**Background**

Schools, shops and contract cleaners buy floor machines from dealers' catalogues. Many have halls too large for a mop and too small for a ride-on machine. They need a battery-powered, walk-behind scrubber dryer that washes a level indoor floor and leaves it dry in one pass. It is a middle-priced product. The maker builds cleaning machines and expects to sell 1,500 a year.

**Goals**

- Clean at least 2,200 m² an hour at a walk of 5 km/h.
- Carry 55 L of clean water, and hold all that it picks up, with room for foam.
- Run for three hours on a charge, at 24 V and a mean draw of 600 W.
- Pick up the water in turns as well as on straight runs.
- Let the operator raise brush and squeegee without letting go of the handle, with no more than 200 N. Raised, both clear the floor by at least 25 mm.
- Give one person access to the batteries without tools.
- Carry about 5 kg of bottles and cloths, and rinse its dirty tank with its own water.

**Constraints**

- Take the 19 inch disc brushes with three lugs that dealers stock.
- Pass a 900 mm doorway and fit a lift car 1,500 mm deep.
- Handle between 900 and 1,200 mm high.
- No more than 190 kg without water.
- Withstand 700 N on any control that raises the brush or squeegee, and a 400 N forward push on the handle.
- Live with water and alkaline detergent.
- Charge within 12 hours from a 230 V socket, and stay dead while plugged in.
- Tooling for a large piece may have two halves only. The maker's deburring drum takes nothing longer than about 300 mm.

**Design reasoning**

## What the floor and the foot ask for

The stocked brush is 483 mm across its back, and its bristles spread to 510 mm. At 5 km/h it covers 0.51 m × 5,000 m/h = 2,550 m²/h, so one brush is enough.

The mean draw is 600 W / 24 V = 25 A, or 75 Ah in three hours. I budget 170 kg for the machine, which makes 225 kg with 55 L of water. The hands stay on the handle, so pedals lift the brush and the squeegee. The hardest local load is a 700 N step on one of them, because a pedal that needs little force has a long lever.

## Choices that set the layout

| Question | Chosen | Alternative, and why it loses |
|---|---|---|
| Travel | Pushed | A traction drive adds mass and cost. Level rolling takes about 225 kg × 9.81 × 0.02 = 44 N |
| Body | The clean-water tank is the body, on a short steel chassis | A full-length frame repeats what a 7 mm tank wall already carries |
| Batteries | Two 12 V, 85 Ah blocks | Two 55 Ah blocks last 55 / 25 = 2.2 h |
| Brush deck | Lift arms with a parallel link | Fixed to the arms, the deck would tilt 3° over its 16 mm of float, or 27 mm across the brush |
| Squeegee pedal | Rocker and link | A pedal fixed to the squeegee's arm lies behind the axle with the squeegee, so a step would press the blades down |

The brush leads and the squeegee trails. The batteries stand in a well of the lower tank, mostly behind the axle, to balance the brush ahead of it. The dirty-water tank lies on top and tips 90° to the left on two hinges. With its motor it weighs about 15 kg: 15 × 9.81 × 0.25 m = 37 N·m, or about 75 N at the free edge.

## Turning and lifting the brush

About 25 kg hangs on the lift and rests on the floor when lowered. With a friction of 0.4 at a mean radius of 0.19 m, the brush needs 245 N × 0.4 × 0.19 m = 19 N·m. The bought 550 W gearmotor is rated at 25 N·m and 180 rpm. Its own bearings carry the 20 mm output shaft, and a 6 mm key drives the plate that takes the brush's lugs.

The deck hangs 305 mm ahead of the lift pivot and the pedal's pad lies 602 mm behind it. Lifting takes 245 × 305 / 602 = 124 N. A notch in the gate plate holds the pedal down.

A 700 N step bends the pedal's bar at its root: 700 N × 547 mm on a 10 × 28 mm section gives 293 MPa. That calls for S355, with a yield of 355 MPa.

## Lifting a squeegee that lies under the foot

The squeegee's arm turns on the wheel axle. The pedal has its own pivot, 140 mm behind the axle. As the pad falls, the rocker's nose rises and a short link pulls the arm up.

The squeegee weighs about 6 kg and makes 22 N·m about the axle. The link pulls 22 / 0.066 = 333 N, and the foot gives 333 × 74 / 411 = 60 N. The pedal stops on the gate plate, so a hard step goes into the chassis and not the link.

The blades reach at least 140 mm past the brush's path on each side. The squeegee swings 35° each way on a pin ahead of it, so it trails through turns.

## Drawing the water up

The suction inlet is 818 mm above the floor. The two-stage fan draws 11.5 kPa, equal to 1.17 m of water, and air in the hose lightens the column. A float shuts the suction before water reaches the fan. A slotted tray under the lid catches debris.

## Pieces and how they are made

| Pieces | Material | Process, and what it asks |
|---|---|---|
| Tanks, column, console, handle, lid | HDPE | Rotomoulded, since hollow pieces this large don't earn injection tools at 1,500 a year. Even walls, wide radii |
| Sills, lid lugs | HDPE | Injection moulded; milled. Welded on, because two mould halves can't free them with the tank |
| Chassis, gate plate, brackets | S235 | Laser-cut, bent where needed, powder coated |
| Lift arms, links, pedal bars, cheeks | S355 | Laser-cut |
| Axle, lift shaft | C45 | Turned, ground, zinc plated |
| Deck, squeegee beam, drive plate | A380 aluminium | Die-cast with draft; holes and keyway cut afterwards |
| Blades | Natural rubber, 3 and 4 mm | Die-cut |
| Blade bands, squeegee brackets | 304 stainless | Laser-cut, rolled or bent |
| Hubs, splash ring, debris tray, caddy | PP | Injection moulded |
| Panel, rear plate | DC01 | Laser-cut, powder coated |

Castors, gearmotor, fan, batteries, charger, valve, pump, hoses and brush are bought.

## Leads and hoses across moving joints

Power passes a 63 A fuse and a contactor. The contactor's coil is fed through the charger's interlock and the key in series, so turning the key off or plugging in the mains stops every drive. Leads run from the column through a tunnel under the tank. Those to the fan cross beside the hinges in a slack bight, so the tank can open. The water hose to the deck has a bight for the deck's fall.

The suction hose runs down the left rear. The drain hose crosses behind the column and must leave its clip before the tank is tipped. A small pump feeds the rinse gun from the clean tank.

## Building and servicing it

1. Weld the chassis; fit rocker, castors, lift frame, axle, pedals and wheels.
2. Fit pump and valve, then hang the finished brush deck.
3. Bolt on the lower tank; fit charger and batteries.
4. Hinge on the upper tank with its fan and float.
5. Fit column, electrics, console and panel.
6. Fit squeegee, hoses and caddy.

The brush comes off with a 12° turn. Star knobs release the squeegee.

## Check against the brief

| Target | Verdict |
|---|---|
| 2,200 m²/h | Met by path and speed: 2,550 |
| 55 L, all recovered | To be tested by filling; the float is meant to shut at 65 L |
| Three hours at 600 W | To be tested. It takes 75 of 85 Ah, a deep discharge that shortens battery life. The order must ask for at least 75 Ah at 25 A, which blocks rated 85 Ah over 20 hours don't give. At the motors' full 950 W the limit is about 2.1 h |
| Pick-up in turns | To be tested |
| Pedal force, 200 N | Met: about 124 and 60 N |
| 25 mm clearance | Deck met: 52 mm. Squeegee missed: the blade tips clear by 39 mm when it hangs straight, but one tip by only about 12 mm when it is swung the full 35° aside. Springs from the arm to the swing plate must pull it straight as it rises, yet let it trail in turns |
| Battery access | Met, once the upper tank is empty, the caddy is off and the drain hose is out of its clip |
| 5 kg carrier, rinsing | To be tested |
| 19 inch brush | Met |
| 900 mm door, 1,500 mm lift | Met: 804 mm over the rollers, 1,300 mm long |
| Handle height | Met: 1,060 mm |
| 190 kg | 170 kg budgeted without the ballast; to be weighed with it |
| 700 N step | Missed on paper. Both pedals' bars hold (the squeegee's: 700 N × 254 mm on 8 × 30 mm at the gate plate, 148 MPa), but once the machine has been pulled back, its castors stand only 162 − 38 = 124 mm behind the axle. A step 557 mm behind the axle then tips even the heaviest machine, 190 + 55 = 245 kg: 700 / 9.81 × 0.433 = 31 kg·m against 245 × 0.124 = 30 kg·m at most. The castors then carry 245 × 9.81 + 700 = 3,100 N, and the right one 3.1 / 2 + 0.7 × 117 / 244 = 1.9 kN, though rated at 150 kg (1.47 kN). Castors rated at 250 kg (2.45 kN) must replace these, and skids just off the floor at the chassis's rear corners must stop the tipping |
| 400 N push | Strength to be tested at the console's screws and the column's bolts. Stability missed: with the wheels against a threshold, 400 × 1.06 / 9.81 = 43 kg·m is over twice the 17.5 kg·m of batteries and full ballast, and tips the machine onto its deck. Front skids must catch it; their room beside the deck must be worked out |
| Water and detergent | To be tested. The chassis, gate plate and pedal bars are too long for the drum, so their coating lies on edges as cut. These edges, and those of other coated steel over 300 mm such as the lift arms, must first be rounded by hand. The drive plate is bare aluminium, which alkali attacks: it must be coated like the deck |
| Charging in 12 h | To be tested: 85 Ah / 12 A = 7.1 h, plus the final stage |
| Dead while plugged in | Met by the interlock |
| Two mould halves | Not shown. The battery well, the brush motor's recess, the leads' tunnel and the fan's pocket have upright walls, and HDPE shrinks onto their cores: all four need draft, and each large mould a check that it opens |
| Cost | Not costed |

Two trade-offs remain. A 25 kg brush load is light for ingrained dirt. Balance is close too: full water and the raised deck put 55 × 0.10 + 25 × 0.35 = 14 kg·m ahead of the axle, against 54 × 0.139 = 7.5 kg·m from the batteries. Column, console and squeegee must supply the rest, so the castor load needs weighing. Pushing at the handle takes another 44 × 1.06 / 9.81 = 4.8 kg·m. Steel ballast at the rear, about 0.5 m behind the axle, must make up what is missing, within the 20 kg left below the limit: 20 × 0.5 = 10 kg·m at most. That much steel fills 20 / 7.85 = 2.5 L, and its room among the column's electrics, the hoses and the pedals must still be checked.

The model that follows doesn't have these eight changes yet. The castors, the skids at both ends, the springs, the balance, the draft and the drive plate's coat hold up its release; the rounded edges only have to be in place before the first batch is coated.

design.py (build123d, millimetres) builds the pieces and their assembly, and ends with product, the parts list, where each made piece names the folder of its shop programs. Its other words: bodies: what moves as one, the first standing still; joins: how the copies of a body hold; joints: a tree, each at 0 in the pose drawn; stops: copies that meet at the end of a range; loops: pins that close a linkage; couples: gears, screws, belts and cables; rolls: how it runs on the floor; cables: drawn only; order: each copy with the way it comes from, and how far; show: about six seconds of the product at work; along: threaded on before the wire is fixed; slings: cloth or cord fast to two bodies; carries: the load of its use; yearly: how many are made in a year; spec: the ratings, loads, sizes and flows of such a product; drives: what moves each axis; tools: tool points with their payload; unit: two parts of one bought reducer or screw. Part 1 of 5:

FILE: design.py
"""Walk-behind scrubber dryer with one 19 inch disc brush. +x is the operator's left, +y rearward, the origin lies on the floor under the axle."""
import functools
import math

from build123d import *


# ---- Body: one skin, from which both tanks and the sills are cut. Tables are (where, size).
TANK_WALL = 7
TANK_EDGE, RIM_BEVEL = 10, 8
TANK_FLOOR = 190
TANK_BACK = 486
FRONT_LINE = [(190, -496), (350, -496), (443, -487), (562, -469), (650, -450), (740, -427), (870, -388)]  # y of the nose by height
BACK_LINE = [(130, 437), (440, TANK_BACK), (920, TANK_BACK)]
LOWER_SIDE = [(-520, 195), (-395, 210), (-258, 227), (-150, 238), (-20, 245), (200, 248), (500, 246)]  # half width by y, under the sweep
UPPER_SIDE = [(-520, 184), (-400, 198), (-200, 211), (70, 217), (325, 219), (500, 217)]  # and over it, at SIDE_DATUM
SIDE_DATUM, SIDE_LEAN, SIDE_DRAFT = 780, 0.025, 0.01
SWEEP_LOW = [(-520, 350), (-394, 395), (-258, 474), (-121, 527), (61, 588), (244, 637), (500, 686)]
SWEEP_HIGH = [(-520, 385), (-396, 425), (-259, 524), (-168, 582), (-31, 654), (107, 717), (290, 769), (500, 810)]
BAND_TOP = [(-520, 300), (-14, 300), (122, 470), (500, 514)]  # the bumper band's ramp runs from here
BAND_CREST = [(-520, 256), (14, 256), (146, 427), (500, 472)]  # to here
BAND_SIDE, BAND_FRONT, BAND_BLEND, SIDE_TUCK, FRONT_TUCK = 22, 12, 7, 9, 16
TOP_LINE = [(-450, 835), (-293, 869), (-200, 881), (0, 896), (150, 903), (350, 909), (500, 910)]
FRONT_CROWN, BACK_CROWN, TOP_CROWN = 1700, 900, 1250  # radii
FRONT_CORNER, BACK_CORNER, BOTTOM_EDGE = 44, 22, 17
SHOULDER_START = [(-520, 745), (-400, 745), (-290, 805), (0, 838), (400, 852), (500, 856)]
PANEL_DEPTH, PANEL_HALF, PANEL_RAMP, PANEL_Z = 9, 100, 31, (329, 362, 698, 734)  # the sunken panel in the nose
POCKET_RIM = [(520, 435), (160, 394), (52, 246), (80, 220), (520, 220)]  # the pocket in each flank, (y, z)
POCKET_FLOOR = [(520, 414), (172, 372), (82, 250), (88, 245), (520, 245)]
POCKET_X, POCKET_DEPTH, POCKET_LEAN = 250, 13, 0.04
SEAM_Z, SEAM_GAP, SEAM_KNEE, SEAM_SLOPE = 522, 4, -190, 29
WALL_FOOT, WALL_LEAN, WALL_X = 322, 16, 124  # the solution tank's rear wall: y at the seam, degrees, its left face
WALL_CORNER, WALL_ROOT = 24, 22
SILL_TOP, SILL_FRONT, SILL_LEDGE, SILL_INNER, SILL_WALL = 249, 58, 238, 180, 4
SILL_FLOOR, SILL_DRAFT = [(46, 190), (88, 145), (402, 145), (452, 188)], 1.5
SHUT_OFF, SILL_FRONT_LEAN, SILL_OUTER = 3.5, 2, 264  # degrees: the sill's edges lean where the mould's halves shut along the pull
FILLER_HALF, FILLER_FLOOR, FILLER_BACK = 96, 560, -366
FILLER_Y, FILLER_D, FLAP_L, FLAP_W = -414, 50, 162, 66  # the filler's mouth and its flap
WELL_HALF, WELL_Y, WELL_FLOOR = 186, (-165, 300), 287  # battery well
DOME_HALF, DOME_Y, DOME_TOP = 88, (-438, -222), 468  # room for the brush motor
TUNNEL_X, TUNNEL_TOP = (-124, 102), [(-310, 286), (-170, 252), (335, 252), (520, 335)]  # room for link, pedals and cables
DUCT_AT, DUCT_D = (-78, -52), 56  # drain and cable way from the well to the tunnel
HINGE_X, HINGE_YS, HINGE_L, MORTISE = 251, (-19, 390), 70, 7.6
GRIP_NOTCH = (-34, 122, 30)  # finger notch in the right seam: y from, to, height
LID_HALF, LID_Y, LID_CORNER, LID_TILT = 148, (-232, 292), 45, 3.2
LID_SEAT_Z, LID_GAP, LID_SEAT_DRAFT, MOUTH_LEDGE, MOUTH_BACK = 862, 3, 4, 36, 214  # the lid's seat at y = 0
VAC_AT, VAC_POCKET_D, VAC_CEILING = (-55, 40), 200, 700

INSERT = {6: (10, 14), 8: (12, 17)}  # closed-end brass inserts: outside, length
COVER_INSERT, LIMITER_D = (5, 8), 11  # heat-set M4 inserts under the covers; steel sleeves that keep a screw's load off the plastic
PROUD = 0.3  # an insert in the skin stands out so far, and bears the load

# ---- Column, console, handle. Console sizes lie in its own frame: z out of the panel, y down its slope.
CONSOLE_AT, CONSOLE_TILT = (0, 596, 953), 28
COLUMN_HALF, COLUMN_WALL, COLUMN_EDGE = 122, 5, 9
COLUMN_FOOT, COLUMN_LEAN = (516, 345), 9  # (y, z) of the rear face's lower end
COLUMN_TOP, COLUMN_STEP, COLUMN_NOSE, COLUMN_SEAT = -109, (-52, -66), -110, 846
COLUMN_BOLTS = [(x, z) for x in (-62, 62) for z in (462, 688)]
COLUMN_GROMMETS, GROMMET_Y, GROMMET_HOLE = (-50, -14, 22), 494, 20
HATCH_W, HATCH_L, HATCH_MID = 196, 364, 208  # the rear plate, its middle measured up the column's face
HATCH_T, HATCH_LAP = 1.5, 15
HATCH_SCREWS = [(x * (HATCH_W / 2 - 7), y * (HATCH_L / 2 - 8)) for x in (-1, 1) for y in (-1, 0.52, 1)]
CONSOLE_HALF, CONSOLE_WALL, CONSOLE_EDGE, CONSOLE_REAR = 130, 5, 13, 78
TONGUE_HALF, TONGUE_Y, TONGUE_END = 113, (-24, 50), -170
CONSOLE_SCREWS, CUP_D, CUP_FLOOR = [(-6, -150), (32, -150)], 24, 3
PANEL_W, PANEL_Y, PANEL_T, PANEL_LAP = 212, (-74, 62), 2, 13
PANEL_SCREWS = [(x * 99, y) for x in (-1, 1) for y in (-52, 55)]
KEY_AT, KNOBS_AT, METER_AT, METER_SCREW = (62, -40), [(2, -40), (-58, -40)], (0, -2), 46
BUTTON_Y, LAMP_Y, BUTTON_XS, BUTTON_D = 38, 24, [-66, -33, 0, 33, 66], 13
KEYBOARD_SIZE, KEYBOARD_Y, KEYBOARD_HOLES = (176, 32), 31, [(-83, 0), (-16.5, 8), (16.5, 8), (83, 0)]
HANDLE_WALL, HANDLE_D, HANDLE_BEND, HANDLE_VENT = 4, (33, 42), (46, 70, 110, 32), 8
HANDLE_PATH = [(0, 469, 1044), (110, 469, 1044), (165, 505, 989), (176, 560, 936), (178, 620, 899), (CONSOLE_HALF, 620, 899)]
INLET_AT, INLET_SCREW, BREAKERS_AT, CORD_AT = (62, -42), 20, [(12, -62), (34, -62)], (0, -135)  # on the rear plate
EARTH_AT = (62, 10)  # the rear plate's own earth stud
CORD_L, CORD_W, CORD_H, CORD_SCREWS = 156, 58, 22, [(-48, 0), (48, 0)]
TRAY_W, TRAY_Z, TRAY_T = 160, (446, 704), 4  # the plate that carries the electrics
BOARD_SIZE, BOARD_Z, BOARD_T = (140, 104), 615, 1.6
BOARD_HOLES = [(x * (BOARD_SIZE[0] / 2 - 5), y * (BOARD_SIZE[1] / 2 - 5)) for x in (-1, 1) for y in (-1, 1)]
STANDOFF_H, STANDOFF_D = 10, 4.2
CONTACTOR_AT, CONTACTOR_HOLES = (-30, 500), [(-34, 0), (34, 0)]
TERMINAL_X = {"B-": -58, "B+": -42, "brush-": -4, "brush+": 12, "vacuum+": 32, "vacuum-": 48}  # screw terminals along the board
TERMINAL_Y, WATER_PLUG, PANEL_PLUG, KEYBOARD_PLUG, DIAL_PLUG = -37, (62, -8), (0, 43), (-49.5, -3), (49.5, -3)

# ---- Chassis and wheels
CHASSIS_HALF, CHASSIS_T, CHASSIS_Y, CHASSIS_SLOT = 172, 4, (-130, 292), (-102, 72, -12)
CHASSIS_BOLTS = [(x, y) for x in (-141, 141) for y in (-100, 60, 262)]
WHEEL_D, WHEEL_W, WHEEL_X, HUB_D, CAP_D = 175, 52, 206, 140, 62
AXLE_Z, AXLE_D, BEARING_AT = WHEEL_D / 2, 20, (4, 30)  # bearings 6004, from the wheel's inner face
SCALLOPS, SCALLOP_R, HUB_WALL = 5, 22, 3.2
HUB_RIBS, RIB_FOOT = 20, 2  # they carry the rim out to its open edge
TUBE_D, TUBE_BORE, TUBE_HALF, BUSH_D, BUSH_L = 30, 22, 166.2, 23, 21.5
CASTER_X, CASTER_Y, CASTER_H, CASTER_D, CASTER_TRAIL, CASTER_HOLES = 122, 162, 128, 100, 38, (60, 80)
CASTER_SEAT, END_TAP, SLEEVE_EDGE, SHAFT_PLAY = (90, 124), 20, 0.4, 0.04
END_FLOAT, BEARING_SEAT, TYRE_RING = 0.4, 41.91, (44, 46)
AXLE_L, LIFT_SHAFT_L = 2 * (WHEEL_X + BEARING_AT[1] + 12 + END_FLOAT), 2 * (CHASSIS_HALF - CHASSIS_T)

# ---- Deck lift: a parallelogram, as (y, z)
DECK_X, DECK_Y, DECK_DROP, DECK_FLOAT = -18, -350, 52, 16  # the deck can sink so much further, into a dip or as its brush wears
LIFT_AT, DECK_PIN, LINK_SHIFT = (-45, 142), (DECK_Y, 171), (95, 75)
LINK_AT, LINK_PIN = [(p[0] + LINK_SHIFT[0], p[1] + LINK_SHIFT[1]) for p in (LIFT_AT, DECK_PIN)]
ARM_T, ARM_X, LINK_FACE, LINK_NOTCH = 8, 151.5, 77, -70
ARM_L = math.dist(LIFT_AT, DECK_PIN)
LIFT_WORK, LIFT_END = [math.degrees(math.asin((DECK_PIN[1] - LIFT_AT[1]) / ARM_L) + math.asin((LIFT_AT[1] + drop - DECK_PIN[1]) / ARM_L)) for drop in (DECK_DROP, DECK_DROP + DECK_FLOAT)]
LIFT_RANGE = (-0.65, LIFT_WORK)  # a level floor ends its fall; in a dip it floats on to LIFT_END
CHEEK_T, CHEEK_W, CHEEK_PIN, BOSS_W, BAR_T, BAR_ROOT = 6, 30, 51, 22, 8, 14  # a pedal swings between two cheeks, which lie over and under its tube or rocker
BOSS_L, BOSS_BORE, PEDAL_PIN_L = TUBE_D - 1, 10.1, 45
DECK_PEDAL_X, DECK_PEDAL_SKEW, DECK_PEDAL_SWING, DECK_BAR_T, DECK_BAR_Z = -30, 9, 3.6, 10, (133, 163)
DECK_PAD, DECK_PAD_TILT, DECK_PAD_D = (558, 182), 42, 72  # along the bar, height
GATE_T, GATE_TOP, GATE_LIP, PAD_T = 5, 244, 2.5, 4

# ---- Brush deck, about the brush axis
DECK_R, DECK_TOP, DECK_SHOULDER, DECK_RIM, DECK_WALL, DECK_FLAT = 262, 154, 137, 97, 4, 82
VENTS, VENT_PITCH, VENT_R, VENT_W = 17, 7, (90, 128), 5.5
PAD_TOP, PAD_X, PAD_HALF, PAD_SCREWS = 155, (105, 150), 43, [(122, -28), (122, 28)]
POST_X, POST_Y, POST_SCREWS = (42, 81), (-282, -228), [(57, -269), (57, -241)]
BRACKET_T = 4
MOTOR_PCD, SPIGOT_D, WATER_AT = 120, 50, (-46, 88)
SPARE_AT, SPARE_TOP, WEEP_AT, WEEP_D = (199, 70), 157, [(222, 20), (196, 118)], 7
DECK_ROLLER_AT, DECK_ROLLER_Z, SCOOP_R = (-239, 0), 142, 44
ROLLER_D, ROLLER_H, SLEEVE_D = 76, 17, 12
RING_R, RING_Z, RING_WALL, SKIRT_R = 280, (68, 104), 3, 285
BRUSH_D, BRUSH_PATH, BRUSH_Z, BRUSH_EYE = 483, 510, (DECK_DROP, 86, 104), 206  # 19 inch disc brush
PLATE_D, PLATE_T, PLATE_HUB, PLATE_TOP, CUP_R = 300, 5, 33, 144, 105
CUP_SLOT_R, CUP_SLOT_W, CUP_SLOT_TURN = CUP_R - 9, 13, 28  # at the foot of the cup's wall, where the spin drives the water, and inside the brush's eye
LUG_R, LUG_D, LUG_HEAD, LUG_TURN = 133, 12, 20, 12
SHAFT_D, KEY_W, KEY_L, KEYWAY_TO, GEAR_RATIO = 20, 6, 28, 12.8, 15  # keyway to DIN 6885
REDUCER_D, REDUCER_FLANGE, REDUCER_TOP, MOTOR_D, MOTOR_TOP = 143, 158, 236, 124, 450

# ---- Squeegee, about its own middle. Arcs are (y of the apex, radius).
WIPER_X, WIPER_HALF, BEAM_HALF, BAND_HALF = -15, 400, 376, 364
FRONT_ARC, REAR_ARC = (448, 682), (493, 586)
BEAM_Z, BEAM_WALL, BLADE_H, BLADE_T, BAND_Z, BAND_T = (20, 54), 4.5, 48, (3, 4), (19, 52), 2.5
PORT_D, PORT_BORE, PORT_TOP, PLENUM_HALF, PLENUM_TOP = 38, 30, 86, 64, 63
MOUNT_X, TRAIL_X, WIPER_ROLLER_X, WIPER_ROLLER_Z = 135, 231, 364, 62
FRONT_SCREWS, CLAMP_ANGLE, CLAMP_H, SCREW_Z = (-21, 21), 33, 12, 35  # degrees along the arcs
FRONT_PINS, REAR_PINS, BLADE_PIN, SCREW_PAD = (-28, -14, -7, 0, 7, 14, 28), (-26, -17, -8, 0, 8, 17, 26), (4, 10), 6.5  # the blades hang on pins, under their bands
TRAIL_Y, TRAIL_H, TRAIL_D, TRAIL_TRAIL, TRAIL_T = 511, 63, 50, 22, 3
TRAIL_SET, TRAIL_STEM = 5, 35  # the nut stands so far up its stem: turned down, it lets the blades bend
WIPER_ARM, SWING_Y, SWING_STOP, SWING_T, SWING_RANGE = (30, 16), 330, 55, 5, 35
SWING_Z, WIPER_ARM_END = AXLE_Z - WIPER_ARM[1] / 2 - 7.3, SWING_Y + SWING_STOP + 16
WIPER_RANGE, WIPER_LATCH, WIPER_FLOAT = (0, 8.2), 7, -1.2  # the floor ends its fall at 0; in a dip, or with the blades set to bend, the gate lets it sink further

# ---- Squeegee lift, as (y, z): the pedal tips a rocker, whose nose rises and lifts the arm by a link
ROCKER_AT, ROCKER_Y, ROCKER_Z, ROCKER_W, ROCKER_PIN_L = (140, 138), (54, 152), 134, TUBE_D, 45
WIPER_LINK, WIPER_LINK_W, WIPER_LINK_GAP = [(66, z) for z in (AXLE_Z, 128)], 22, 1.5  # its pins in the arm and in the rocker
LINK_TAP = (16, 21, 23)  # depths of a pin's thread, bore and drill tip
WIPER_LINK_X = WIPER_X + WIPER_ARM[0] / 2 + WIPER_LINK_GAP
WIPER_PEDAL_X, WIPER_PEDAL_SWING = WIPER_LINK_X + ARM_T + WIPER_LINK_GAP + ROCKER_W / 2, 8
WIPER_FORK_Y, WIPER_BAR_Z, WIPER_LIP, ARM_HEADROOM = 170, (145, 175), (5, 2), 4  # the bar lies level in the gate when pressed, and stops before the arm does
WIPER_PAD, WIPER_PAD_SIZE, WIPER_TOE_H = (7.5, 551, 154), (76, 40), 14
NECK_Y, NECK_Z = (514, 530), (203, 223)
NECK_LEADS_Z = 318  # the leads of the left grommet pass over the neck
BEARER_T, BEARER_GAP, BEARER_LAP, BEARER_END_Z = 4, ROCKER_W + 3, 26, (110, 134)  # two plates carry the rocker, from the chassis to the gate

# ---- Hoses, water, batteries
HOSE_D, HOSE_BORE, HOSE_PITCH, CLIP_H = 40, 32, 14, 28
SUCTION_AT, SUCTION_REACH, SUCTION_CLIP = (182, 818), 64, (212, 607)  # (x, z) on the rear face
DRAIN_AT, DRAIN_CLIP, FLANGE_SCREW = (170, 558), (-148, 600), 30
HOOK_AT, HOOK_SCREWS, LEVEL_X, LEVEL_Z = (-186, 800), (0, 30), -214, (228, 412)
FILTER_AT, FILTER_D, FILTER_Z, FILTER_OUT = (209, 232), 72, (104, 130), 163
WATER_BORE, HOSE_WALL, FEED_X, BIGHT_X = 10, 2, 52, -128
VALVE_AT, PUMP_AT, UNIT_SCREW = (-64, -108), (18, -143), 22
BATTERY, BATTERY_X, BATTERY_Y, POLE_X, POLE_Y = (169, 306, 215), 87, 139, 45, 12  # 12 V 85 Ah blocks
STRAP_T, STRAP_SCREWS = 3, [(-17, -42), (17, -42)]
CHARGER_AT, CHARGER_SIZE, FUSE_AT = (0, -118), (180, 72, 56), (84, -44)
LEAD_TIE, LEAD_BIGHT = (20, -30, 500), (176, -90, 340)  # the vacuum leads hang in a bight, from the battery strap to the tank's hinged edge
STAY_FOOT, STAY_HEAD, STAY_BIGHT = (-160, -140), (70, -140), 134  # the cord lies in a bight on the charger

# ---- Recovery tank's fittings. Lid, tray and caddy lie in the frame of the lid's seat.
LEAF_T, LEAF_W, LEAF_SCREWS, PIN_D, TANK_SWING = 2.5, 44, [(-33, -20), (-33, 20)], 10, 90
PIN_HEAD, CLIP_SEAT, PIN_STEPS = 12, 7, [side * (HINGE_L / 2 + z) for side, z in ((-1, 4.6), (-1, 2.4), (-1, 1.2), (1, 0), (1, 1.5), (1, 3.8))]  # groove for a DIN 6799 clip
FAN_D, FAN_H, VAC_H, VAC_SCREW_R, VAC_GAP = 145, 58, 164, 82, 6  # two-stage vacuum motor
PIPE_D, PIPE_WALL, PIPE_BEND, PIPE_TOP, PIPE_RUN = 32, 1.2, 48, 830, 144  # with the fan running, the float shuts at 65 litres
CAGE_D, CAGE_L, CAGE_BEND, CAGE_SOCKET, BALL_D, CAGE_SCREW, COLLAR = 47.6, 92, 20, 12, 42, 6, (56, 2)
PIPE_LEVELS, PIPE_REACH = (-4, PIPE_TOP - VAC_CEILING), PIPE_RUN - CAGE_BEND
LID_UNDER, LID_CROWN, LID_LONG_R, LID_WALL, LID_NOTCH, LID_SWING = 6, 40, 5500, 3.5, 18.9, 97
LID_PIN, LUG_X, LUG_W, LUG_Y, LID_PIN_D, LID_PIN_L = (276, 20), 92, 44, 376, 6, 80
GASKET_IN, GASKET_W, GASKET_T, LID_PLUG = 12, 16, 8, 2.4
BASKET_Y, BASKET_L, BASKET_H, BASKET_WALL, BASKET_HOLE, BASKET_HOLE_D = 154, 100, 84, 2, (62, -48), 38
CADDY_Y, CADDY_Z, CADDY_L, CADDY_W, CADDY_H, CADDY_BAND, CADDY_WALL = 24, 24, 392, 274, 122, 35, 2.5
CADDY_TUNNEL, CADDY_NOTCH, POST_SPAN, POST_W, POST_TOP, GRIP_D = (78, 64), (36, 22, 62), (40, 74), (62, 24), 176, 20

GRIP_Z, GRIP_L, GRIP_BORE, GRIP_GROOVES = POST_TOP - GRIP_D / 2 - 1, 2 * POST_SPAN[0] - 1.2, 6.2, (11, 6, 2, 1)  # grooves: count, pitch, width, depth

# ---- Standard parts and bought units
HEX_HEAD = {8: (13, 5.3), 12: (18, 7.5)}  # ISO 4017: across flats, height
BUTTON_HEAD, PAN_HEAD = {5: (9.5, 2.75), 6: (10.5, 3.3), 8: (14, 4.4)}, {3: (5.6, 2.4), 4: (8, 3.1), 4.2: (8, 3.5)}  # ISO 7380, ISO 7045
LOCK_NUT = {3: (5.5, 2.4, 4), 4: (7, 3.2, 5), 5: (8, 4.7, 6.2), 8: (13, 6.8, 9.2)}  # ISO 10511: across flats, height of the hexagon and in all
WASHER_T, LARGE_T, SHOULDER_L, SHOULDER_THREAD = 1.6, 2, 10, 13
KNOB_D, KNOB_H, KNOB_HUB = 40, 16, 7
MOTOR_CAP, ARMATURE_D, MOTOR_SHAFT, MOTOR_BEARING, OUTPUT_BEARING = 26, 78, 15, (15, 35, 11), (25, 52, 15)  # 6202, 6205
VAC_MOTOR_D, VAC_ARMATURE = 92, 42
TUFT_RINGS, SKIRT_TUFTS = 6, 160
BARB_Z, UNIT_BORE_Z, FOOT_H, FOOT_HOLES = 17, 18, 9, [(-UNIT_SCREW, 30), (UNIT_SCREW, 30)]
PUMP_IN, PUMP_OUT, TEE_REACH = (9, UNIT_BORE_Z), (-9, 36), 15  # (x, z) on the pump's head
ELBOW_D, ELBOW_TAIL, SUCTION_DROP, DRAIN_REACH, DRAIN_DROP, WIPER_ELBOW = 38, 24, 50, 36, 44, (26, 30, 52)
TAIL_R, BARB_R = HOSE_BORE / 2 + 0.85, HOSE_BORE / 2 + 1.1  # a hose is stretched 5% over its tail
SEAL_RING, SEAL_GROOVE, SEAL_AT, LEVEL_HOLE = (31, 3), 31.2, 5, 14  # an O-ring seals each tank elbow in its hole, squeezed 20%
SEAL_BORE, LEAD_IN_L, LEAD_IN_ANGLE, LEAD_IN_EDGE = 36, 3, 20, 1  # the hole, with its lead-in to ISO 3601-2
DRAIN_Y, DRAIN_Z, DRAIN_CAP = 545, 356, (640, 700)  # the hose crosses behind the column's foot, over the deck pedal's rise and the toe on it
GUN_Y, GUN_TAIL, COIL_AT, COIL_Z, COIL_R, COIL_D, COIL_TURNS, COIL_LEAN = 520, 100, (-208, 536), (600, 250), 19, 8, 17, 24
EYE_R, EYE_Z, CORD_D = 7.5, 11.5, 4
BALL_TRAVEL, BUFFERS_AT = 30.5, [(-210, -110), (-210, 240)]

# ---------------------------------------------------------------- drawing aids
def sin(a):
    return math.sin(math.radians(a))


def cos(a):
    return math.cos(math.radians(a))


def tan(a):
    return math.tan(math.radians(a))


def ring_of(n, r, start=0.0, at=(0, 0)):
    """n points on a circle."""
    return [(at[0] + r * cos(start + k * 360 / n), at[1] + r * sin(start + k * 360 / n)) for k in range(n)]


def knee(v, blend):
    """max(v, 0), rounded over blend to each side."""
    return 0 if v <= -blend else v if v >= blend else (v + blend) ** 2 / (4 * blend)


def curve(table, v, blend):
    """Reads a table as a line with rounded knees."""
    slopes = [(b[1] - a[1]) / (b[0] - a[0]) for a, b in zip(table, table[1:])]
    return table[0][1] + slopes[0] * (v - table[0][0]) + sum((q - p) * knee(v - row[0], blend) for p, q, row in zip(slopes, slopes[1:], table[1:]))


def ramp(v, a, b, blend):
    """0 before a, 1 after b."""
    return (knee(v - a, blend) - knee(v - b, blend)) / (b - a)


def outline(points, grow=0.0):
    """A face from corners (u, v) or (u, v, radius), grown all round."""
    spots = [Vector(*p[:2]) for p in points]
    way = math.copysign(1, sum(a.cross(b).Z for a, b in zip(spots, spots[1:] + spots[:1])))
    corners = []
    for k, p in enumerate(spots):
        a, b = (p - spots[k - 1]).normalized(), (spots[(k + 1) % len(spots)] - p).normalized()
        p += Vector(a.Y + b.Y, -a.X - b.X) * (way * grow / (1 + a.dot(b)))
        r = points[k][2] + grow * math.copysign(1, way * a.cross(b).Z) if len(points[k]) > 2 and points[k][2] else 0
        half = a.get_angle(b) / 2
        corners.append((p - a * r * tan(half), p + (b - a).normalized() * r * (1 / cos(half) - 1), p + b * r * tan(half)) if r > 0.01 else (p,))
    edges = []
    for c, d in zip(corners, corners[1:] + corners[:1]):
        edges += [Edge.make_three_point_arc(*c)] * (len(c) > 1) if len(c) > 1 else []
        edges += [Edge.make_line(c[-1], d[0])] if (c[-1] - d[0]).length > 1e-4 else []
    return Face(Wire(edges))


def box_corners(u0, u1, v0, v1, r=0):
    return [(u0, v0, r), (u1, v0, r), (u1, v1, r), (u0, v1, r)]


def prism(axis, face, a, b, mode=Mode.ADD, taper=0):
    """Extrudes a face, or its corners, from a to b along X (drawn in y, z), Y (x, z) or Z (x, y)."""
    face = outline(face) if isinstance(face, list) else face
    plane, way = {"X": (Plane.YZ.offset(a), (1, 0, 0)), "Y": (Plane.XZ.offset(-a), (0, 1, 0)), "Z": (Plane.XY.offset(a), (0, 0, 1))}[axis]
    return extrude(face.moved(plane.location), abs(b - a), dir=Vector(way) * math.copysign(1, b - a), taper=taper, mode=mode)


def turned(points, mode=Mode.ADD, at=Location()):
    """Revolves corners (r, z) about the z axis of at."""
    return revolve(outline(points).moved(at * Plane.XZ.location), Axis.Z.located(at), mode=mode)


def rod(axis, spots, d, a, b, mode=Mode.ADD):
    """Cylinders from a to b along an axis, at spots given as for prism."""
    turn, place = {"X": ((0, 90, 0), lambda u, v: ((a + b) / 2, u, v)), "Y": ((90, 0, 0), lambda u, v: (u, (a + b) / 2, v)), "Z": ((0, 0, 0), lambda u, v: (u, v, (a + b) / 2))}[axis]
    with Locations(*[place(*s) for s in spots]):
        Cylinder(d / 2, abs(b - a), rotation=turn, mode=mode)


def holes(axis, spots, d, a, b):
    rod(axis, spots, d, a, b, Mode.SUBTRACT)


def seat(at, out, x=None):
    """The place of a part whose z axis points out of the face that it sits on."""
    return Plane(at, x_dir=x, z_dir=out).location


def drilled(places, d, depth, mode=Mode.SUBTRACT):
    """Holes into the faces at these places."""
    with Locations(*[p * Pos(0, 0, 1 - depth / 2) for p in places]):
        Cylinder(d / 2, depth + 2, mode=mode)


def rounded_block(axis, points, a, b, edge, grow=0.0):
    """A prism with rounded end edges, grown all round: the mould's cores, and the melt that lies on them."""
    with BuildPart() as block:
        prism(axis, outline(points, grow), a - grow, b + grow)
        ends = block.faces().sort_by(getattr(Axis, axis))
        if edge + grow > 0.01:
            fillet(ends[0].edges() + ends[-1].edges(), edge + grow)
    return block.part


def lofted(rings, wall=0.0):
    """A smooth solid through half rings of points, from x = 0 round to x = 0, and their mirror images; with wall, the room inside."""
    wires = []
    for j, ring in enumerate(rings):
        points = []
        for i, p in enumerate(ring):
            along = slope(ring, i) if 0 < i < len(ring) - 1 else Vector(1 if i == 0 else -1, 0, 0)
            normal = along.cross(slope([r[i] for r in rings], j)).normalized() if 0 < j < len(rings) - 1 else Vector(0, 0, 1 if j else -1)
            points.append(p - normal * wall)
        steps = [0, *[sum((b - a).length for a, b in zip(rings[len(rings) // 3][:i], rings[len(rings) // 3][1:i + 1])) for i in range(1, len(ring))]]
        ways = [Vector((points[1].X - points[0].X) / steps[1], 0, 0), Vector((points[-1].X - points[-2].X) / (steps[-1] - steps[-2]), 0, 0)]
        half = Edge.make_spline(points, ways, parameters=steps, scale=False)
        wires.append(Wire([half, half.mirror(Plane.YZ)]))
    return Solid.make_loft(wires)


def slope(points, k):
    """The direction of a row of points at its k-th."""
    a, b = points[k] - points[k - 1], points[k + 1] - points[k]
    return a * (b.length / a.length) + b * (a.length / b.length)


def bend_through(a, corner, b, t):
    """A point of the round that leaves a toward the corner and ends at b."""
    weights = (1 - t) ** 2, 1.5 * t * (1 - t), t * t
    return (a * weights[0] + corner * weights[1] + b * weights[2]) / sum(weights)


def strip(points, t, r):
    """The section of a bent sheet: its middle line through the points, r inside each bend."""
    spots = [Vector(*p) for p in points]
    ways = [(b - a).normalized() for a, b in zip(spots, spots[1:])]
    sides = []
    for side in (1, -1):
        sides.append([])
        for p, a, b in zip(spots, [ways[0], *ways], [*ways, ways[-1]]):
            q = p + Vector(-a.Y - b.Y, a.X + b.X) * (side * t / 2 / (1 + a.dot(b)))
            sides[-1].append((q.X, q.Y, 0 if a is b else r + t * (side * a.cross(b).Z < 0)))
    return outline(sides[0] + sides[1][::-1])


def arc_band(arc, inner, outer, half):
    """A strip along an arc (apex y, radius), from inner to outer beyond it, with radial ends at x = +-half."""
    apex, r = arc
    angle = math.degrees(math.asin(half / (r + outer)))
    spot = lambda out, a: Vector((r + out) * sin(a), apex - r + (r + out) * cos(a))
    sides = [Edge.make_three_point_arc(*(spot(out, a) for a in (-angle, 0, angle))) for out in (inner, outer)]
    return Face(Wire([*sides, *(Edge.make_line(spot(inner, a), spot(outer, a)) for a in (-angle, angle))]))


def arc_y(arc, x, out=0.0):
    return arc[0] - arc[1] + math.sqrt((arc[1] + out) ** 2 - x * x)


def on_arc(arc, angle, out, z, way=1):
    """A seat on an arc's convex (way 1) or hollow side."""
    return seat(((arc[1] + out) * sin(angle), arc[0] - arc[1] + (arc[1] + out) * cos(angle), z), (way * sin(angle), way * cos(angle), 0), (0, 0, 1))


def hexagon(af, a, b, mode=Mode.ADD, at=(0, 0)):
    prism("Z", ring_of(6, af / 2 / cos(30), 0, at), a, b, mode)


def fluted(n, r0, r1):
    """Corners of a ribbed outline."""
    return [(r * cos((k + f) * 360 / n), r * sin((k + f) * 360 / n)) for k in range(n) for f, r in ((0.05, r0), (0.2, r1), (0.6, r1), (0.75, r0))]


def swept(path, d, mode=Mode.ADD):
    sweep(Face(Wire.make_circle(d / 2, Plane(path @ 0, z_dir=path % 0))), path, mode=mode)


def spots(points, z, out=(0, 0, 1)):
    return [seat((x, y, z), out) for x, y in points]


def raised(places, height):
    return [place * Pos(0, 0, height) for place in places]


UP, DOWN, LEFT, RIGHT, BACK, FORE = (0, 0, 1), (0, 0, -1), (1, 0, 0), (-1, 0, 0), (0, 1, 0), (0, -1, 0)
SIDES = (1, -1)


# ---------------------------------------------------------------- the skin
NOSE_STATIONS = [0, 0.2, 0.38, 0.5, 0.58, 0.65, 0.72, 0.79, 0.86, 0.93]
SIDE_STATIONS = [-445, -430, -408, -380, -345, -305, -265, -225, -185, -145, -108, -76, -50, -28, -7, 14, 36, 58, 80, 101, 122, 143, 166, 194, 228, 268, 310, 350, 385, 412, 432, 447, 457, 464]
BACK_STATIONS = [0.96, 0.89, 0.77, 0.58, 0.32, 0]
BAND_STEPS = [(6, 0.02), (12, 0.09), (18, 0.24), (24, 0.48), (29, 0.73), (33, 0.89), (37, 0.97)]
CORNER_STEPS = [0, 0.2, 0.4, 0.6, 0.8]


def band(y, z):
    """How much of the bumper band stands out there, 0 to 1."""
    crest, top = curve(BAND_CREST, y, 26), curve(BAND_TOP, y, 26)
    return 1 - ramp(z, crest, top, BAND_BLEND)


def tuck(y, z):
    """How far the band has drawn in under its crest, 0 to 1 at the tank's floor."""
    crest = curve(BAND_CREST, y, 26) - 10
    return knee(crest - z, 6) / (crest - TANK_FLOOR)


def side_x(y, z):
    low, high = curve(SWEEP_LOW, y, 70), curve(SWEEP_HIGH, y, 70)
    sweep = ramp(z, low, high, 12)
    lower = curve(LOWER_SIDE, y, 70) - SIDE_DRAFT * max(z - curve(BAND_TOP, y, 26), 0)
    plain = lower * (1 - sweep) + (curve(UPPER_SIDE, y, 100) - SIDE_LEAN * (max(z, high) - SIDE_DATUM)) * sweep
    return plain + BAND_SIDE * band(y, z) - SIDE_TUCK * tuck(y, z)


def front_y(x, z):
    panel = (1 - ramp(x, PANEL_HALF, PANEL_HALF + PANEL_RAMP, 7)) * (ramp(z, *PANEL_Z[:2], 7) - ramp(z, *PANEL_Z[2:], 7))
    return curve(FRONT_LINE, z, 45) + x * x / (2 * FRONT_CROWN) + PANEL_DEPTH * panel - BAND_FRONT * band(-500, z) + FRONT_TUCK * tuck(-500, z)


def back_y(x, z):
    return curve(BACK_LINE, z, 20) - (1 - ramp(z, SILL_TOP, 400, 30)) * knee(x - COLUMN_HALF - 20, 20) ** 2 / (2 * BACK_CROWN)


def top_z(x, y):
    return curve(TOP_LINE, y, 75) - x * x / (2 * TOP_CROWN)


def half_ring(side, front, back, height, corners):
    """Points round the left half of the body: side(y, z), front(x, z) and back(x, z) are its walls, height(x, y) the ring's level."""
    def settle(x, y, find_x, find_y):
        for _ in range(5):
            z = height(x, y)
            x, y = side(y, z) if find_x else x, find_y(x, z) if find_y else y
        return Vector(x, y, height(x, y))

    nose, tail = settle(200, -450, True, front), settle(240, 470, True, back)
    first, last = SIDE_STATIONS[0], SIDE_STATIONS[-1]
    start, end = nose.Y + corners[0], tail.Y - corners[1]
    spread = lambda y: y + (start - first) * (1 - ramp(y, first, -50, 1e-6)) + (end - last) * ramp(y, 166, last, 1e-6)
    fore = [settle(f * (nose.X - corners[0]), nose.Y, False, front) for f in [*NOSE_STATIONS, 1]]
    flank = [settle(nose.X, spread(y), True, None) for y in SIDE_STATIONS]
    aft = [settle(f * (tail.X - corners[1]), tail.Y, False, back) for f in [1, *BACK_STATIONS]]
    return [*fore[:-1], *(bend_through(fore[-1], nose, flank[0], t) for t in CORNER_STEPS), *flank[:-1], *(bend_through(flank[-1], tail, aft[0], t) for t in CORNER_STEPS), *aft]


def wall_ring(height):
    return half_ring(side_x, front_y, back_y, height, (FRONT_CORNER, BACK_CORNER))


def bottom_rings(floor):
    """The rounded edge above a floor, floor(x, y)."""
    lift = lambda h: wall_ring(lambda x, y: floor(x, y) + h)
    inset = lambda d: half_ring(lambda y, z: side_x(y, z) - d, lambda x, z: front_y(x, z) + d, lambda x, z: back_y(x, z) - d, floor, (FRONT_CORNER - 10, BACK_CORNER - 6))
    edge = [[bend_through(*p, t) for p in zip(inset(BOTTOM_EDGE), lift(0), lift(BOTTOM_EDGE))] for t in (0, 0.2, 0.4, 0.6, 0.8, 1)]
    return [inset(BOTTOM_EDGE + 12), inset(BOTTOM_EDGE + 5), *edge]


@functools.cache
def body_rings():
    between = lambda low, high, f: wall_ring(lambda x, y: low(y) + f * (high(y) - low(y)))
    crest, top, shoulder = (lambda y: curve(BAND_CREST, y, 26)), (lambda y: curve(BAND_TOP, y, 26)), (lambda y: curve(SHOULDER_START, y, 50))
    rings = bottom_rings(lambda x, y: TANK_FLOOR)
    rings += [wall_ring(lambda x, y: TANK_FLOOR + BOTTOM_EDGE + up + f * (crest(y) - BAND_CREST[0][1])) for up, f in BAND_STEPS]
    rings += [wall_ring(lambda x, y: crest(y) + f * (top(y) - crest(y)) + k * BAND_BLEND) for f, k in ((0, -1), (0, 0), (0.02, 1), (0.37, 0), (0.63, 0), (0.98, -1), (1, 0), (1, 1))]
    rings += [between(top, shoulder, f) for f in (0.045, 0.07, 0.1, 0.13, 0.16, *(0.2 + 0.044 * k for k in range(16)), 0.89, 0.92, 0.95, 0.975)]
    crown = half_ring(lambda y, z: curve(UPPER_SIDE, y, 100) - 62, lambda x, z: -290 + x * x / (2 * FRONT_CROWN), lambda x, z: back_y(x, z) - 26, top_z, (FRONT_CORNER - 8, 16))
    rings += [[bend_through(*p, t) for p in zip(between(top, shoulder, 1), wall_ring(top_z), crown)] for t in (0, 0.12, 0.25, 0.38, 0.5, 0.62, 0.75, 0.88, 1)]
    nose, tail = crown[0].Y, crown[-1].Y
    drawn_in = lambda p, k, rear: (p.X * (1 - 0.066 * k), p.Y + 20 * k - (20 * k + rear) * (p.Y - nose) / (tail - nose))
    for k, rear in enumerate((6, 16, 34, 63, 104, 156, 214), 1):  # the crown, as far as the lid's opening
        rings.append([Vector(*(q := drawn_in(p, k, rear)), top_z(*q)) for p in crown])
    return rings + [[Vector(*(q := drawn_in(p, 8, 274)), top_z(0, 0) - 2 + q[1] * tan(LID_TILT)) for p in crown]]


@functools.cache
def skin(wall=0.0):
    return lofted(body_rings(), wall)


# ---------------------------------------------------------------- the two tanks and the sills
def seam_z(y):
    return SEAM_Z + max(SEAM_KNEE - y, 0) * tan(SEAM_SLOPE)


def wall_y(z):
    return WALL_FOOT + (z - SEAM_Z) * tan(WALL_LEAN)


def lid_frame():
    """The lid's seat: it falls toward the nose."""
    return Location((0, 0, LID_SEAT_Z), (LID_TILT, 0, 0))


def over_seam(w):
    """What the recovery tank takes up, grown by w."""
    front = [(-600, 1000), (-600, seam_z(-600)), (SEAM_KNEE, SEAM_Z, 60)]
    with BuildPart() as room:
        prism("X", outline([*front, (560, SEAM_Z), (560, 1000)], w), -320, 320)
        prism("X", outline([(wall_y(400), 400), (600, 400), (600, 1100), (wall_y(1100), 1100)], -w), -340, WALL_X - w, Mode.SUBTRACT)
        fillet([e for e in room.edges() if abs(e.center().X - WALL_X + w) < 0.1 and 700 < e.center().Z < 800 and e.center().Y < 500], WALL_CORNER - w)
        fillet([e for e in room.edges() if abs(e.center().Z - SEAM_Z + w) < 0.1 and -200 < e.center().X < 200 and WALL_FOOT - 30 < e.center().Y < 500], WALL_ROOT + w + knee(w - SEAM_GAP, 1) / 3)  # the wall runs thinner in the root
    return room.part


def flank_pocket(side, w):
    """The pocket in one flank, grown by w."""
    def level(points, x_at, lean, f):
        face = outline([(*p, r) for p, r in zip(points, (0, 34 - 14 * f, 24 - 21 * f, 22 - 18 * f, 0))], w * tan(12))
        return face.outer_wire().moved(Plane((side * (x_at - w - lean * SILL_TOP), 0, 0), (0, 1, 0), (1, 0, -side * lean)).location)

    rim = [(y + 0.5 * (y - v), z + 0.5 * (z - u)) for (y, z), (v, u) in zip(POCKET_RIM, POCKET_FLOOR)]
    with BuildPart() as pocket:
        add(Solid.make_loft([level(rim, POCKET_X + 1.5 * POCKET_DEPTH, POCKET_LEAN, 0), level(POCKET_FLOOR, POCKET_X, POCKET_LEAN, 1)], ruled=True))
    return pocket.part


def sill_room(side, w):
    """The step under the pocket that the sill fills, grown by w."""
    return rounded_block("X", box_corners(SILL_FRONT, 600, 100, SILL_TOP, 6), *sorted((side * SILL_LEDGE, side * 330)), 5, w)


MORTISE_PLANS = [box_corners(HINGE_X - 75, HINGE_X + 40, y - HINGE_L / 2 - 4, y + HINGE_L / 2 + 4, 5) for y in HINGE_YS]


def upper_mortises(w):
    return [rounded_block("Z", plan, SEAM_Z - 30, SEAM_Z + MORTISE, 3, w) for plan in MORTISE_PLANS]


def lower_mortises(w):
    """Their edges are ramps."""
    with BuildPart() as mortises:
        for plan in MORTISE_PLANS:
            prism("Z", outline(plan, w * tan(16)), SEAM_Z - MORTISE - w, SEAM_Z, taper=-58)
    return mortises.solids()


WELL_PLAN = box_corners(-WELL_HALF, WELL_HALF, *WELL_Y, 20)
DOME_PLAN = box_corners(DECK_X - DOME_HALF, DECK_X + DOME_HALF, *DOME_Y, 70)
TUNNEL_PLAN = box_corners(*TUNNEL_X, TUNNEL_TOP[0][0], TUNNEL_TOP[-1][0], 8)


def rim_bevel(plan, z, way, w):
    """The bevel round a room's rim in the face at z, which looks up (way 1) or down; grown by w."""
    with BuildPart() as bevel:
        prism("Z", outline(plan, w - 2), z - way * (RIM_BEVEL + 2 + w * tan(22.5)), z + way, taper=-45)
    return bevel.part


def battery_well(w):
    return rounded_block("Z", WELL_PLAN, WELL_FLOOR, 700, 8, w)


def underside_rooms(w):
    tunnel = [(TUNNEL_TOP[0][0], 100, 12), (*TUNNEL_TOP[0], 12), (*TUNNEL_TOP[1], 60), (*TUNNEL_TOP[2], 60), (*TUNNEL_TOP[3], 12), (TUNNEL_TOP[3][0], 100, 12)]
    return [rounded_block("X", tunnel, *TUNNEL_X, 8, w), rounded_block("Z", DOME_PLAN, 100, DOME_TOP, 14, w)]


def seam_edges(body):
    """The edges where the skin meets the seam's faces."""
    skins = [e for f in body.faces().filter_by(GeomType.BSPLINE) if max(e.length for e in f.edges()) > 100 for e in f.edges()]
    return [e for e in skins if sum(e.is_same(o) for o in skins) == 1 and TANK_FLOOR + 50 < e.center().Z and not (e.center().Z > 850 and abs(e.center().Y) < 250)]

@functools.cache
def solution_body(w):
    """The solution tank as a solid; with w, what lies inside a wall of that thickness."""
    with BuildPart() as body:
        add(skin(w))
        add(over_seam(w + SEAM_GAP / 2), mode=Mode.SUBTRACT)
        fillet(seam_edges(body), TANK_EDGE - w)
        filler = rounded_block("Z", box_corners(-FILLER_HALF, FILLER_HALF, -600, FILLER_BACK, 36), FILLER_FLOOR, 800, 5, w)
        step = rounded_block("Z", box_corners(-FILLER_HALF + 1, FILLER_HALF - 1, FILLER_BACK - 50, FILLER_BACK + 60, 8), seam_z(FILLER_BACK) - 16, 800, 5, w)
        bevels = [rim_bevel(WELL_PLAN, SEAM_Z - SEAM_GAP / 2, 1, w), *(rim_bevel(plan, TANK_FLOOR, -1, w) for plan in (DOME_PLAN, TUNNEL_PLAN))]
        notch = rounded_block("Y", box_corners(-COLUMN_HALF - 1, 200, COLUMN_SEAT - 2, 1000, 6), 380, 520, 0, w)
        add([filler, step, notch, *bevels, battery_well(w), *underside_rooms(w), *lower_mortises(w), *(f(side, w) for f in (flank_pocket, sill_room) for side in (1, -1))], mode=Mode.SUBTRACT)
        r, low, high = DUCT_D / 2 + w, TUNNEL_TOP[1][1] + RIM_BEVEL + w * tan(22.5), WELL_FLOOR - RIM_BEVEL - w * tan(22.5)
        turned([(0, low - 12), (r + 12, low - 12), (r, low), (r, high), (r + 12, high + 12), (0, high + 12)], Mode.SUBTRACT, Pos(*DUCT_AT))
    return body.part


def vacuum_pocket(w):
    with BuildPart() as pocket:
        rod("Z", [VAC_AT], VAC_POCKET_D + 2 * w, 450, VAC_CEILING + w)
        fillet(pocket.edges().sort_by(Axis.Z)[-1], 10 + w)
    return pocket.part


def grip_notch(w):
    y0, y1, high = GRIP_NOTCH
    return rounded_block("X", [(y0 - 12, SEAM_Z - 24, 6), (y1 + 12, SEAM_Z - 24, 6), (y1 - 14, SEAM_Z + high, 8), (y0 + 14, SEAM_Z + high, 8)], -320, -205, 5, w)


def lid_seat(w):
    with BuildPart() as room:
        prism("Z", outline(box_corners(-LID_HALF, LID_HALF, *LID_Y, LID_CORNER), LID_GAP + w * (1 - sin(LID_SEAT_DRAFT))), -w, 90, taper=-LID_SEAT_DRAFT)
        fillet(room.faces().sort_by(Axis.Z)[0].edges(), 4 + w)
    return room.part.moved(lid_frame())


def seat_rim(body):
    """The edges where the skin meets the walls of the lid's seat."""
    skins = [e for f in body.faces().sort_by(SortBy.AREA)[-6:].filter_by(GeomType.BSPLINE) for e in f.edges()]
    inside = lambda p: p.Z > 850 and abs(p.X) < LID_HALF + 20 and LID_Y[0] - 20 < p.Y < LID_Y[1] + 20
    return [e for e in skins if sum(e.is_same(o) for o in skins) == 1 and inside(e @ 0.5)]


@functools.cache
def recovery_body(w):
    with BuildPart() as body:
        add(skin(w))
        add(over_seam(-w - SEAM_GAP / 2), mode=Mode.INTERSECT)
        fillet(seam_edges(body), TANK_EDGE - w)
        add(lid_seat(w), mode=Mode.SUBTRACT)
        fillet(seat_rim(body), TANK_EDGE - w)
        add([vacuum_pocket(w), grip_notch(w), *upper_mortises(w)], mode=Mode.SUBTRACT)
    return body.part


# ---------------------------------------------------------------- frames and seats
CONSOLE = Location(CONSOLE_AT, (-CONSOLE_TILT, 0, 0))
HATCH = seat((0, COLUMN_FOOT[0] + HATCH_MID * sin(COLUMN_LEAN), COLUMN_FOOT[1] + HATCH_MID * cos(COLUMN_LEAN)), (0, cos(COLUMN_LEAN), -sin(COLUMN_LEAN)), RIGHT)
TRAY = seat((0, TANK_BACK + PROUD + COLUMN_WALL, 0), BACK, RIGHT)
BOARD = TRAY * Pos(0, BOARD_Z, STANDOFF_H)
KEYBOARD = CONSOLE * Pos(0, KEYBOARD_Y, PANEL_T - STANDOFF_H - BOARD_T)
LID = lid_frame()
CADDY = LID * Pos(0, CADDY_Y, CADDY_Z)
DECK = Pos(DECK_X, DECK_Y)
WIPER = Pos(WIPER_X)
VACUUM = Pos(*VAC_AT, VAC_CEILING)
WHEELS = [seat((side * WHEEL_X, 0, AXLE_Z), (side, 0, 0), UP) for side in SIDES]
CASTERS = [Pos(side * CASTER_X, CASTER_Y, CASTER_H) for side in SIDES]
TRAILERS = [WIPER * Pos(side * TRAIL_X, TRAIL_Y, TRAIL_H) for side in SIDES]
HINGES = [Pos(HINGE_X, y, SEAM_Z) for y in HINGE_YS]
PIVOTS = [LIFT_AT, (0, AXLE_Z)]
FORKS = [Pos(DECK_PEDAL_X, LIFT_AT[0] + CHEEK_PIN, LIFT_AT[1]), Pos(WIPER_PEDAL_X, WIPER_FORK_Y, ROCKER_Z)]
PEDALS = [fork * Rot(0, 0, skew) for fork, skew in zip(FORKS, (DECK_PEDAL_SKEW, 0))]


def beam_mid(x):
    return (arc_y(FRONT_ARC, x) + arc_y(REAR_ARC, x)) / 2


def rear_seat(x, z, out=PROUD):
    return seat((x, TANK_BACK + out, z), BACK, RIGHT)


ROLLERS = [DECK * Pos(*DECK_ROLLER_AT, DECK_ROLLER_Z), *(WIPER * Pos(side * WIPER_ROLLER_X, beam_mid(WIPER_ROLLER_X), WIPER_ROLLER_Z) for side in SIDES)]
MOUNTS = [WIPER * Pos(side * MOUNT_X, beam_mid(MOUNT_X), SWING_Z + SWING_T) for side in SIDES]
TRAIL_FEET = [WIPER * Pos(side * TRAIL_X, beam_mid(TRAIL_X), BEAM_Z[1] + TRAIL_T) for side in SIDES]
FRONT_PIN_SEATS, REAR_PIN_SEATS = [on_arc(FRONT_ARC, a, 0, SCREW_Z, -1) for a in FRONT_PINS], [on_arc(REAR_ARC, a, 0, SCREW_Z) for a in REAR_PINS]
FRONT_SCREW_SEATS, REAR_SCREW_SEATS = [on_arc(FRONT_ARC, a, 0, SCREW_Z, -1) for a in FRONT_SCREWS], [on_arc(REAR_ARC, side * CLAMP_ANGLE, 0, SCREW_Z) for side in SIDES]
CLAMPS = [WIPER * on_arc(REAR_ARC, side * CLAMP_ANGLE, BLADE_T[1] + BAND_T, SCREW_Z) for side in SIDES]
SWING_PINS = [seat((WIPER_X, y, AXLE_Z - WIPER_ARM[1] / 2), DOWN) for y in (SWING_Y, SWING_Y + SWING_STOP)]
DECK_PINS = [*(seat((side * PAD_X[1], *DECK_PIN), (side, 0, 0), BACK) for side in SIDES), *(seat((LINK_FACE, *p), RIGHT, BACK) for p in (LINK_PIN, LINK_AT))]
LINK_PINS = [seat((WIPER_LINK_X - WIPER_LINK_GAP, *WIPER_LINK[0]), LEFT, BACK), seat((WIPER_PEDAL_X - ROCKER_W / 2, *WIPER_LINK[1]), RIGHT, BACK)]
CASTER_BOLTS = [caster * seat((x * CASTER_HOLES[0] / 2, y * CASTER_HOLES[1] / 2, -3), DOWN) for caster in CASTERS for x in SIDES for y in SIDES]
CHASSIS_SEATS = spots(CHASSIS_BOLTS, TANK_FLOOR, DOWN)
COLUMN_SEATS = [rear_seat(*p) for p in COLUMN_BOLTS]
STRAP_SEATS = spots(STRAP_SCREWS, WELL_FLOOR)
CHARGER_SEATS = spots([(CHARGER_AT[0] + side * (CHARGER_SIZE[0] / 2 + 9), CHARGER_AT[1]) for side in SIDES], WELL_FLOOR)
FUSE_SEATS = spots([(FUSE_AT[0] + side * 32, FUSE_AT[1]) for side in SIDES], WELL_FLOOR)
LOWER_LEAF_SEATS = [hinge * Pos(*p, -MORTISE) for hinge in HINGES for p in LEAF_SCREWS]
UPPER_LEAF_SEATS = [hinge * seat((*p, MORTISE), DOWN) for hinge in HINGES for p in LEAF_SCREWS]
HOOK_SEATS = [rear_seat(HOOK_AT[0], HOOK_AT[1] + up) for up in HOOK_SCREWS]
STAY_SEATS = [seat((*STAY_FOOT, WELL_FLOOR), UP), seat((*STAY_HEAD, SEAM_Z + SEAM_GAP / 2), DOWN)]
CLIP_SEATS = [rear_seat(*DRAIN_CLIP), rear_seat(*SUCTION_CLIP)]
ELBOW_PORTS = [rear_seat(*at, 0) for at in (SUCTION_AT, DRAIN_AT)]
ELBOW_SEATS = [*(rear_seat(SUCTION_AT[0], SUCTION_AT[1] + side * FLANGE_SCREW) for side in SIDES), *(rear_seat(DRAIN_AT[0] + side * FLANGE_SCREW, DRAIN_AT[1]) for side in SIDES)]
VACUUM_SEATS = spots(ring_of(3, VAC_SCREW_R, 90, VAC_AT), VAC_CEILING, DOWN)
LEVEL_ENDS = [Vector(LEVEL_X, back_y(-LEVEL_X, z), z) for z in LEVEL_Z]
LEVEL_SEATS = [seat(p, (LEVEL_ENDS[1] - LEVEL_ENDS[0]).cross(Vector(LEFT)), q - p) for p, q in (LEVEL_ENDS, LEVEL_ENDS[::-1])]
SOLUTION_M8 = CHASSIS_SEATS + COLUMN_SEATS + STRAP_SEATS
SOLUTION_M6 = LOWER_LEAF_SEATS + CHARGER_SEATS + FUSE_SEATS + HOOK_SEATS + STAY_SEATS[:1] + CLIP_SEATS[:1]
BUFFER_SEATS = spots(BUFFERS_AT, SEAM_Z + SEAM_GAP / 2, DOWN)
RECOVERY_M6 = UPPER_LEAF_SEATS + BUFFER_SEATS + VACUUM_SEATS + ELBOW_SEATS + STAY_SEATS[1:] + CLIP_SEATS[1:]
TONGUE_SEATS = [seat((side * TONGUE_HALF, *p), (side, 0, 0)) for side in SIDES for p in CONSOLE_SCREWS]
HANDLE_LINE = [(CONSOLE.inverse() * Pos(*p)).position for p in HANDLE_PATH]
HANDLE_SEATS = [seat((side * CONSOLE_HALF, HANDLE_LINE[-1].Y, HANDLE_LINE[-1].Z), (-side, 0, 0)) for side in SIDES]
UNIT_SCREWS = [(at[0] + x, at[1] + y) for at in (VALVE_AT, PUMP_AT) for x, y in FOOT_HOLES]
TEE = Pos(PUMP_AT[0] + PUMP_IN[0], PUMP_AT[1] + 20, TANK_FLOOR + PUMP_IN[1])
POLES = [(side * BATTERY_X + pole * POLE_X, POLE_Y) for side in SIDES for pole in SIDES]
POLE_Z = WELL_FLOOR + BATTERY[2] + 6

WIPER_PORT = WIPER * Location((0, beam_mid(0), PORT_TOP), (0, 0, 98))
WIPER_OUTLET = WIPER_PORT * seat((0, -WIPER_ELBOW[2], WIPER_ELBOW[1] - 8), FORE)
GUN = Pos(HOOK_AT[0], GUN_Y, HOOK_AT[1] - 47)
COIL_END = (COIL_AT[0] + 44, COIL_AT[1] - 46, COIL_Z[1] - 4)

# ---------------------------------------------------------------- rotomoulded pieces
def tank_mouth(grow=0.0):
    return outline(box_corners(-LID_HALF, LID_HALF, LID_Y[0], MOUTH_BACK + MOUTH_LEDGE, LID_CORNER + 10), grow - MOUTH_LEDGE)


def solution_holes():
    """Drilled after moulding: seats, diameter."""
    return [(SOLUTION_M8, INSERT[8][0]), (SOLUTION_M6, INSERT[6][0]), (LEVEL_SEATS, LEVEL_HOLE), ([seat((*FILTER_AT, TANK_FLOOR), DOWN)], 24), ([Pos(0, FILLER_Y, FILLER_FLOOR)], FILLER_D)]


def recovery_holes():
    return [(RECOVERY_M6, INSERT[6][0]), ([seat((*VAC_AT, VAC_CEILING), DOWN)], 40)]


def port_r(z):
    """The radius of an elbow's lead-in at z, which is 0 on the tank's face."""
    return SEAL_BORE / 2 + (z + LEAD_IN_L) * tan(LEAD_IN_ANGLE)


def make_solution_tank():
    with BuildPart() as tank:
        add(solution_body(0))
        add(solution_body(TANK_WALL), mode=Mode.SUBTRACT, clean=False)
        with BuildPart(mode=Mode.SUBTRACT):
            for places, d in solution_holes():
                drilled(places, d, TANK_WALL + 4, Mode.ADD)
    return tank.part


def make_recovery_tank():
    with BuildPart() as tank:
        add(recovery_body(0))
        add(recovery_body(TANK_WALL), mode=Mode.SUBTRACT, clean=False)
        with BuildPart(mode=Mode.SUBTRACT):
            extrude(tank_mouth().moved(LID * Pos(0, 0, -TANK_WALL - 3)), TANK_WALL + 4, dir=LID.z_axis.direction)
            for places, d in recovery_holes():
                drilled(places, d, TANK_WALL + 4, Mode.ADD)
            for port in ELBOW_PORTS:
                turned([(0, 1), (port_r(1), 1), (SEAL_BORE / 2, -LEAD_IN_L, LEAD_IN_EDGE), (SEAL_BORE / 2, -TANK_WALL - 4), (0, -TANK_WALL - 4)], at=port)
    return tank.part


@functools.cache
def sill_body(w):
    """The left flank as it goes on below the pocket, down to the sill's own floor."""
    with BuildPart() as body:
        add(lofted([wall_ring(lambda x, y: z) for z in range(110, SILL_TOP + 40, 25)], w))
        prism("X", box_corners(SILL_FRONT - 20, 520, 125, SILL_TOP + 10), SILL_INNER - 10, 300, Mode.INTERSECT)
        floor = outline([(-100, 100), (-100, SILL_FLOOR[0][1]), (*SILL_FLOOR[0], 40), (*SILL_FLOOR[1], 26), (*SILL_FLOOR[2], 60), SILL_FLOOR[3], (540, SILL_FLOOR[3][1]), (540, 100)], w)
        extrude(floor.moved(Plane.YZ.offset(SILL_LEDGE - 100).location * Pos(0, -100 * tan(SILL_DRAFT))), 200, dir=(1, 0, tan(SILL_DRAFT)), mode=Mode.SUBTRACT)
        fillet([e for e in body.edges().filter_by(GeomType.BSPLINE) if e.center().Z < TANK_FLOOR + 5 + w and e.center().X > SILL_INNER and e.center().Y > SILL_FRONT - 19], BOTTOM_EDGE - w)
        add(flank_pocket(1, w), mode=Mode.SUBTRACT)
    return body.part


def sill_inboard():
    """What the tank and the strainer take up beside the left sill."""
    x, y = FILTER_AT
    drop, mouth = (SILL_LEDGE + 2 - SILL_INNER) * tan(SHUT_OFF), 22 + (x + 23 - SILL_INNER) * tan(SHUT_OFF)
    with BuildPart() as room:
        prism("Y", [(100, 60), (SILL_INNER, 60), (SILL_INNER, TANK_FLOOR - drop), (SILL_LEDGE + 2, TANK_FLOOR), (SILL_LEDGE, SILL_TOP - 6), (SILL_LEDGE + 4, SILL_TOP), (SILL_LEDGE + 4, 320), (100, 320)], 0, 540)
        prism("Z", [(SILL_INNER - 1, y - mouth), (x + 22, y - 22, 21), (x + 22, y + 22, 21), (SILL_INNER - 1, y + mouth)], 60, 170)
    return room.part


def sill_front(x):
    return SILL_FRONT + 0.1 + (SILL_OUTER - x) * tan(SILL_FRONT_LEAN)


def sill_bounds():
    with BuildPart() as bounds:
        prism("Y", [(SILL_INNER - 5, 120), (300, 120), (300, SILL_TOP - 1.2), (SILL_INNER - 5, SILL_TOP + 1.2)], SILL_FRONT - 5, 520)
        prism("Z", [(100, 0), (320, 0), *((x, sill_front(x)) for x in (320, 100))], 100, 300, Mode.SUBTRACT)
        prism("X", [(SILL_FRONT, SILL_TOP - 5), (SILL_FRONT + 5, SILL_TOP + 1), (SILL_FRONT, SILL_TOP + 1)], SILL_INNER, 310, Mode.SUBTRACT)
        add(sill_inboard(), mode=Mode.SUBTRACT)
    return bounds.part
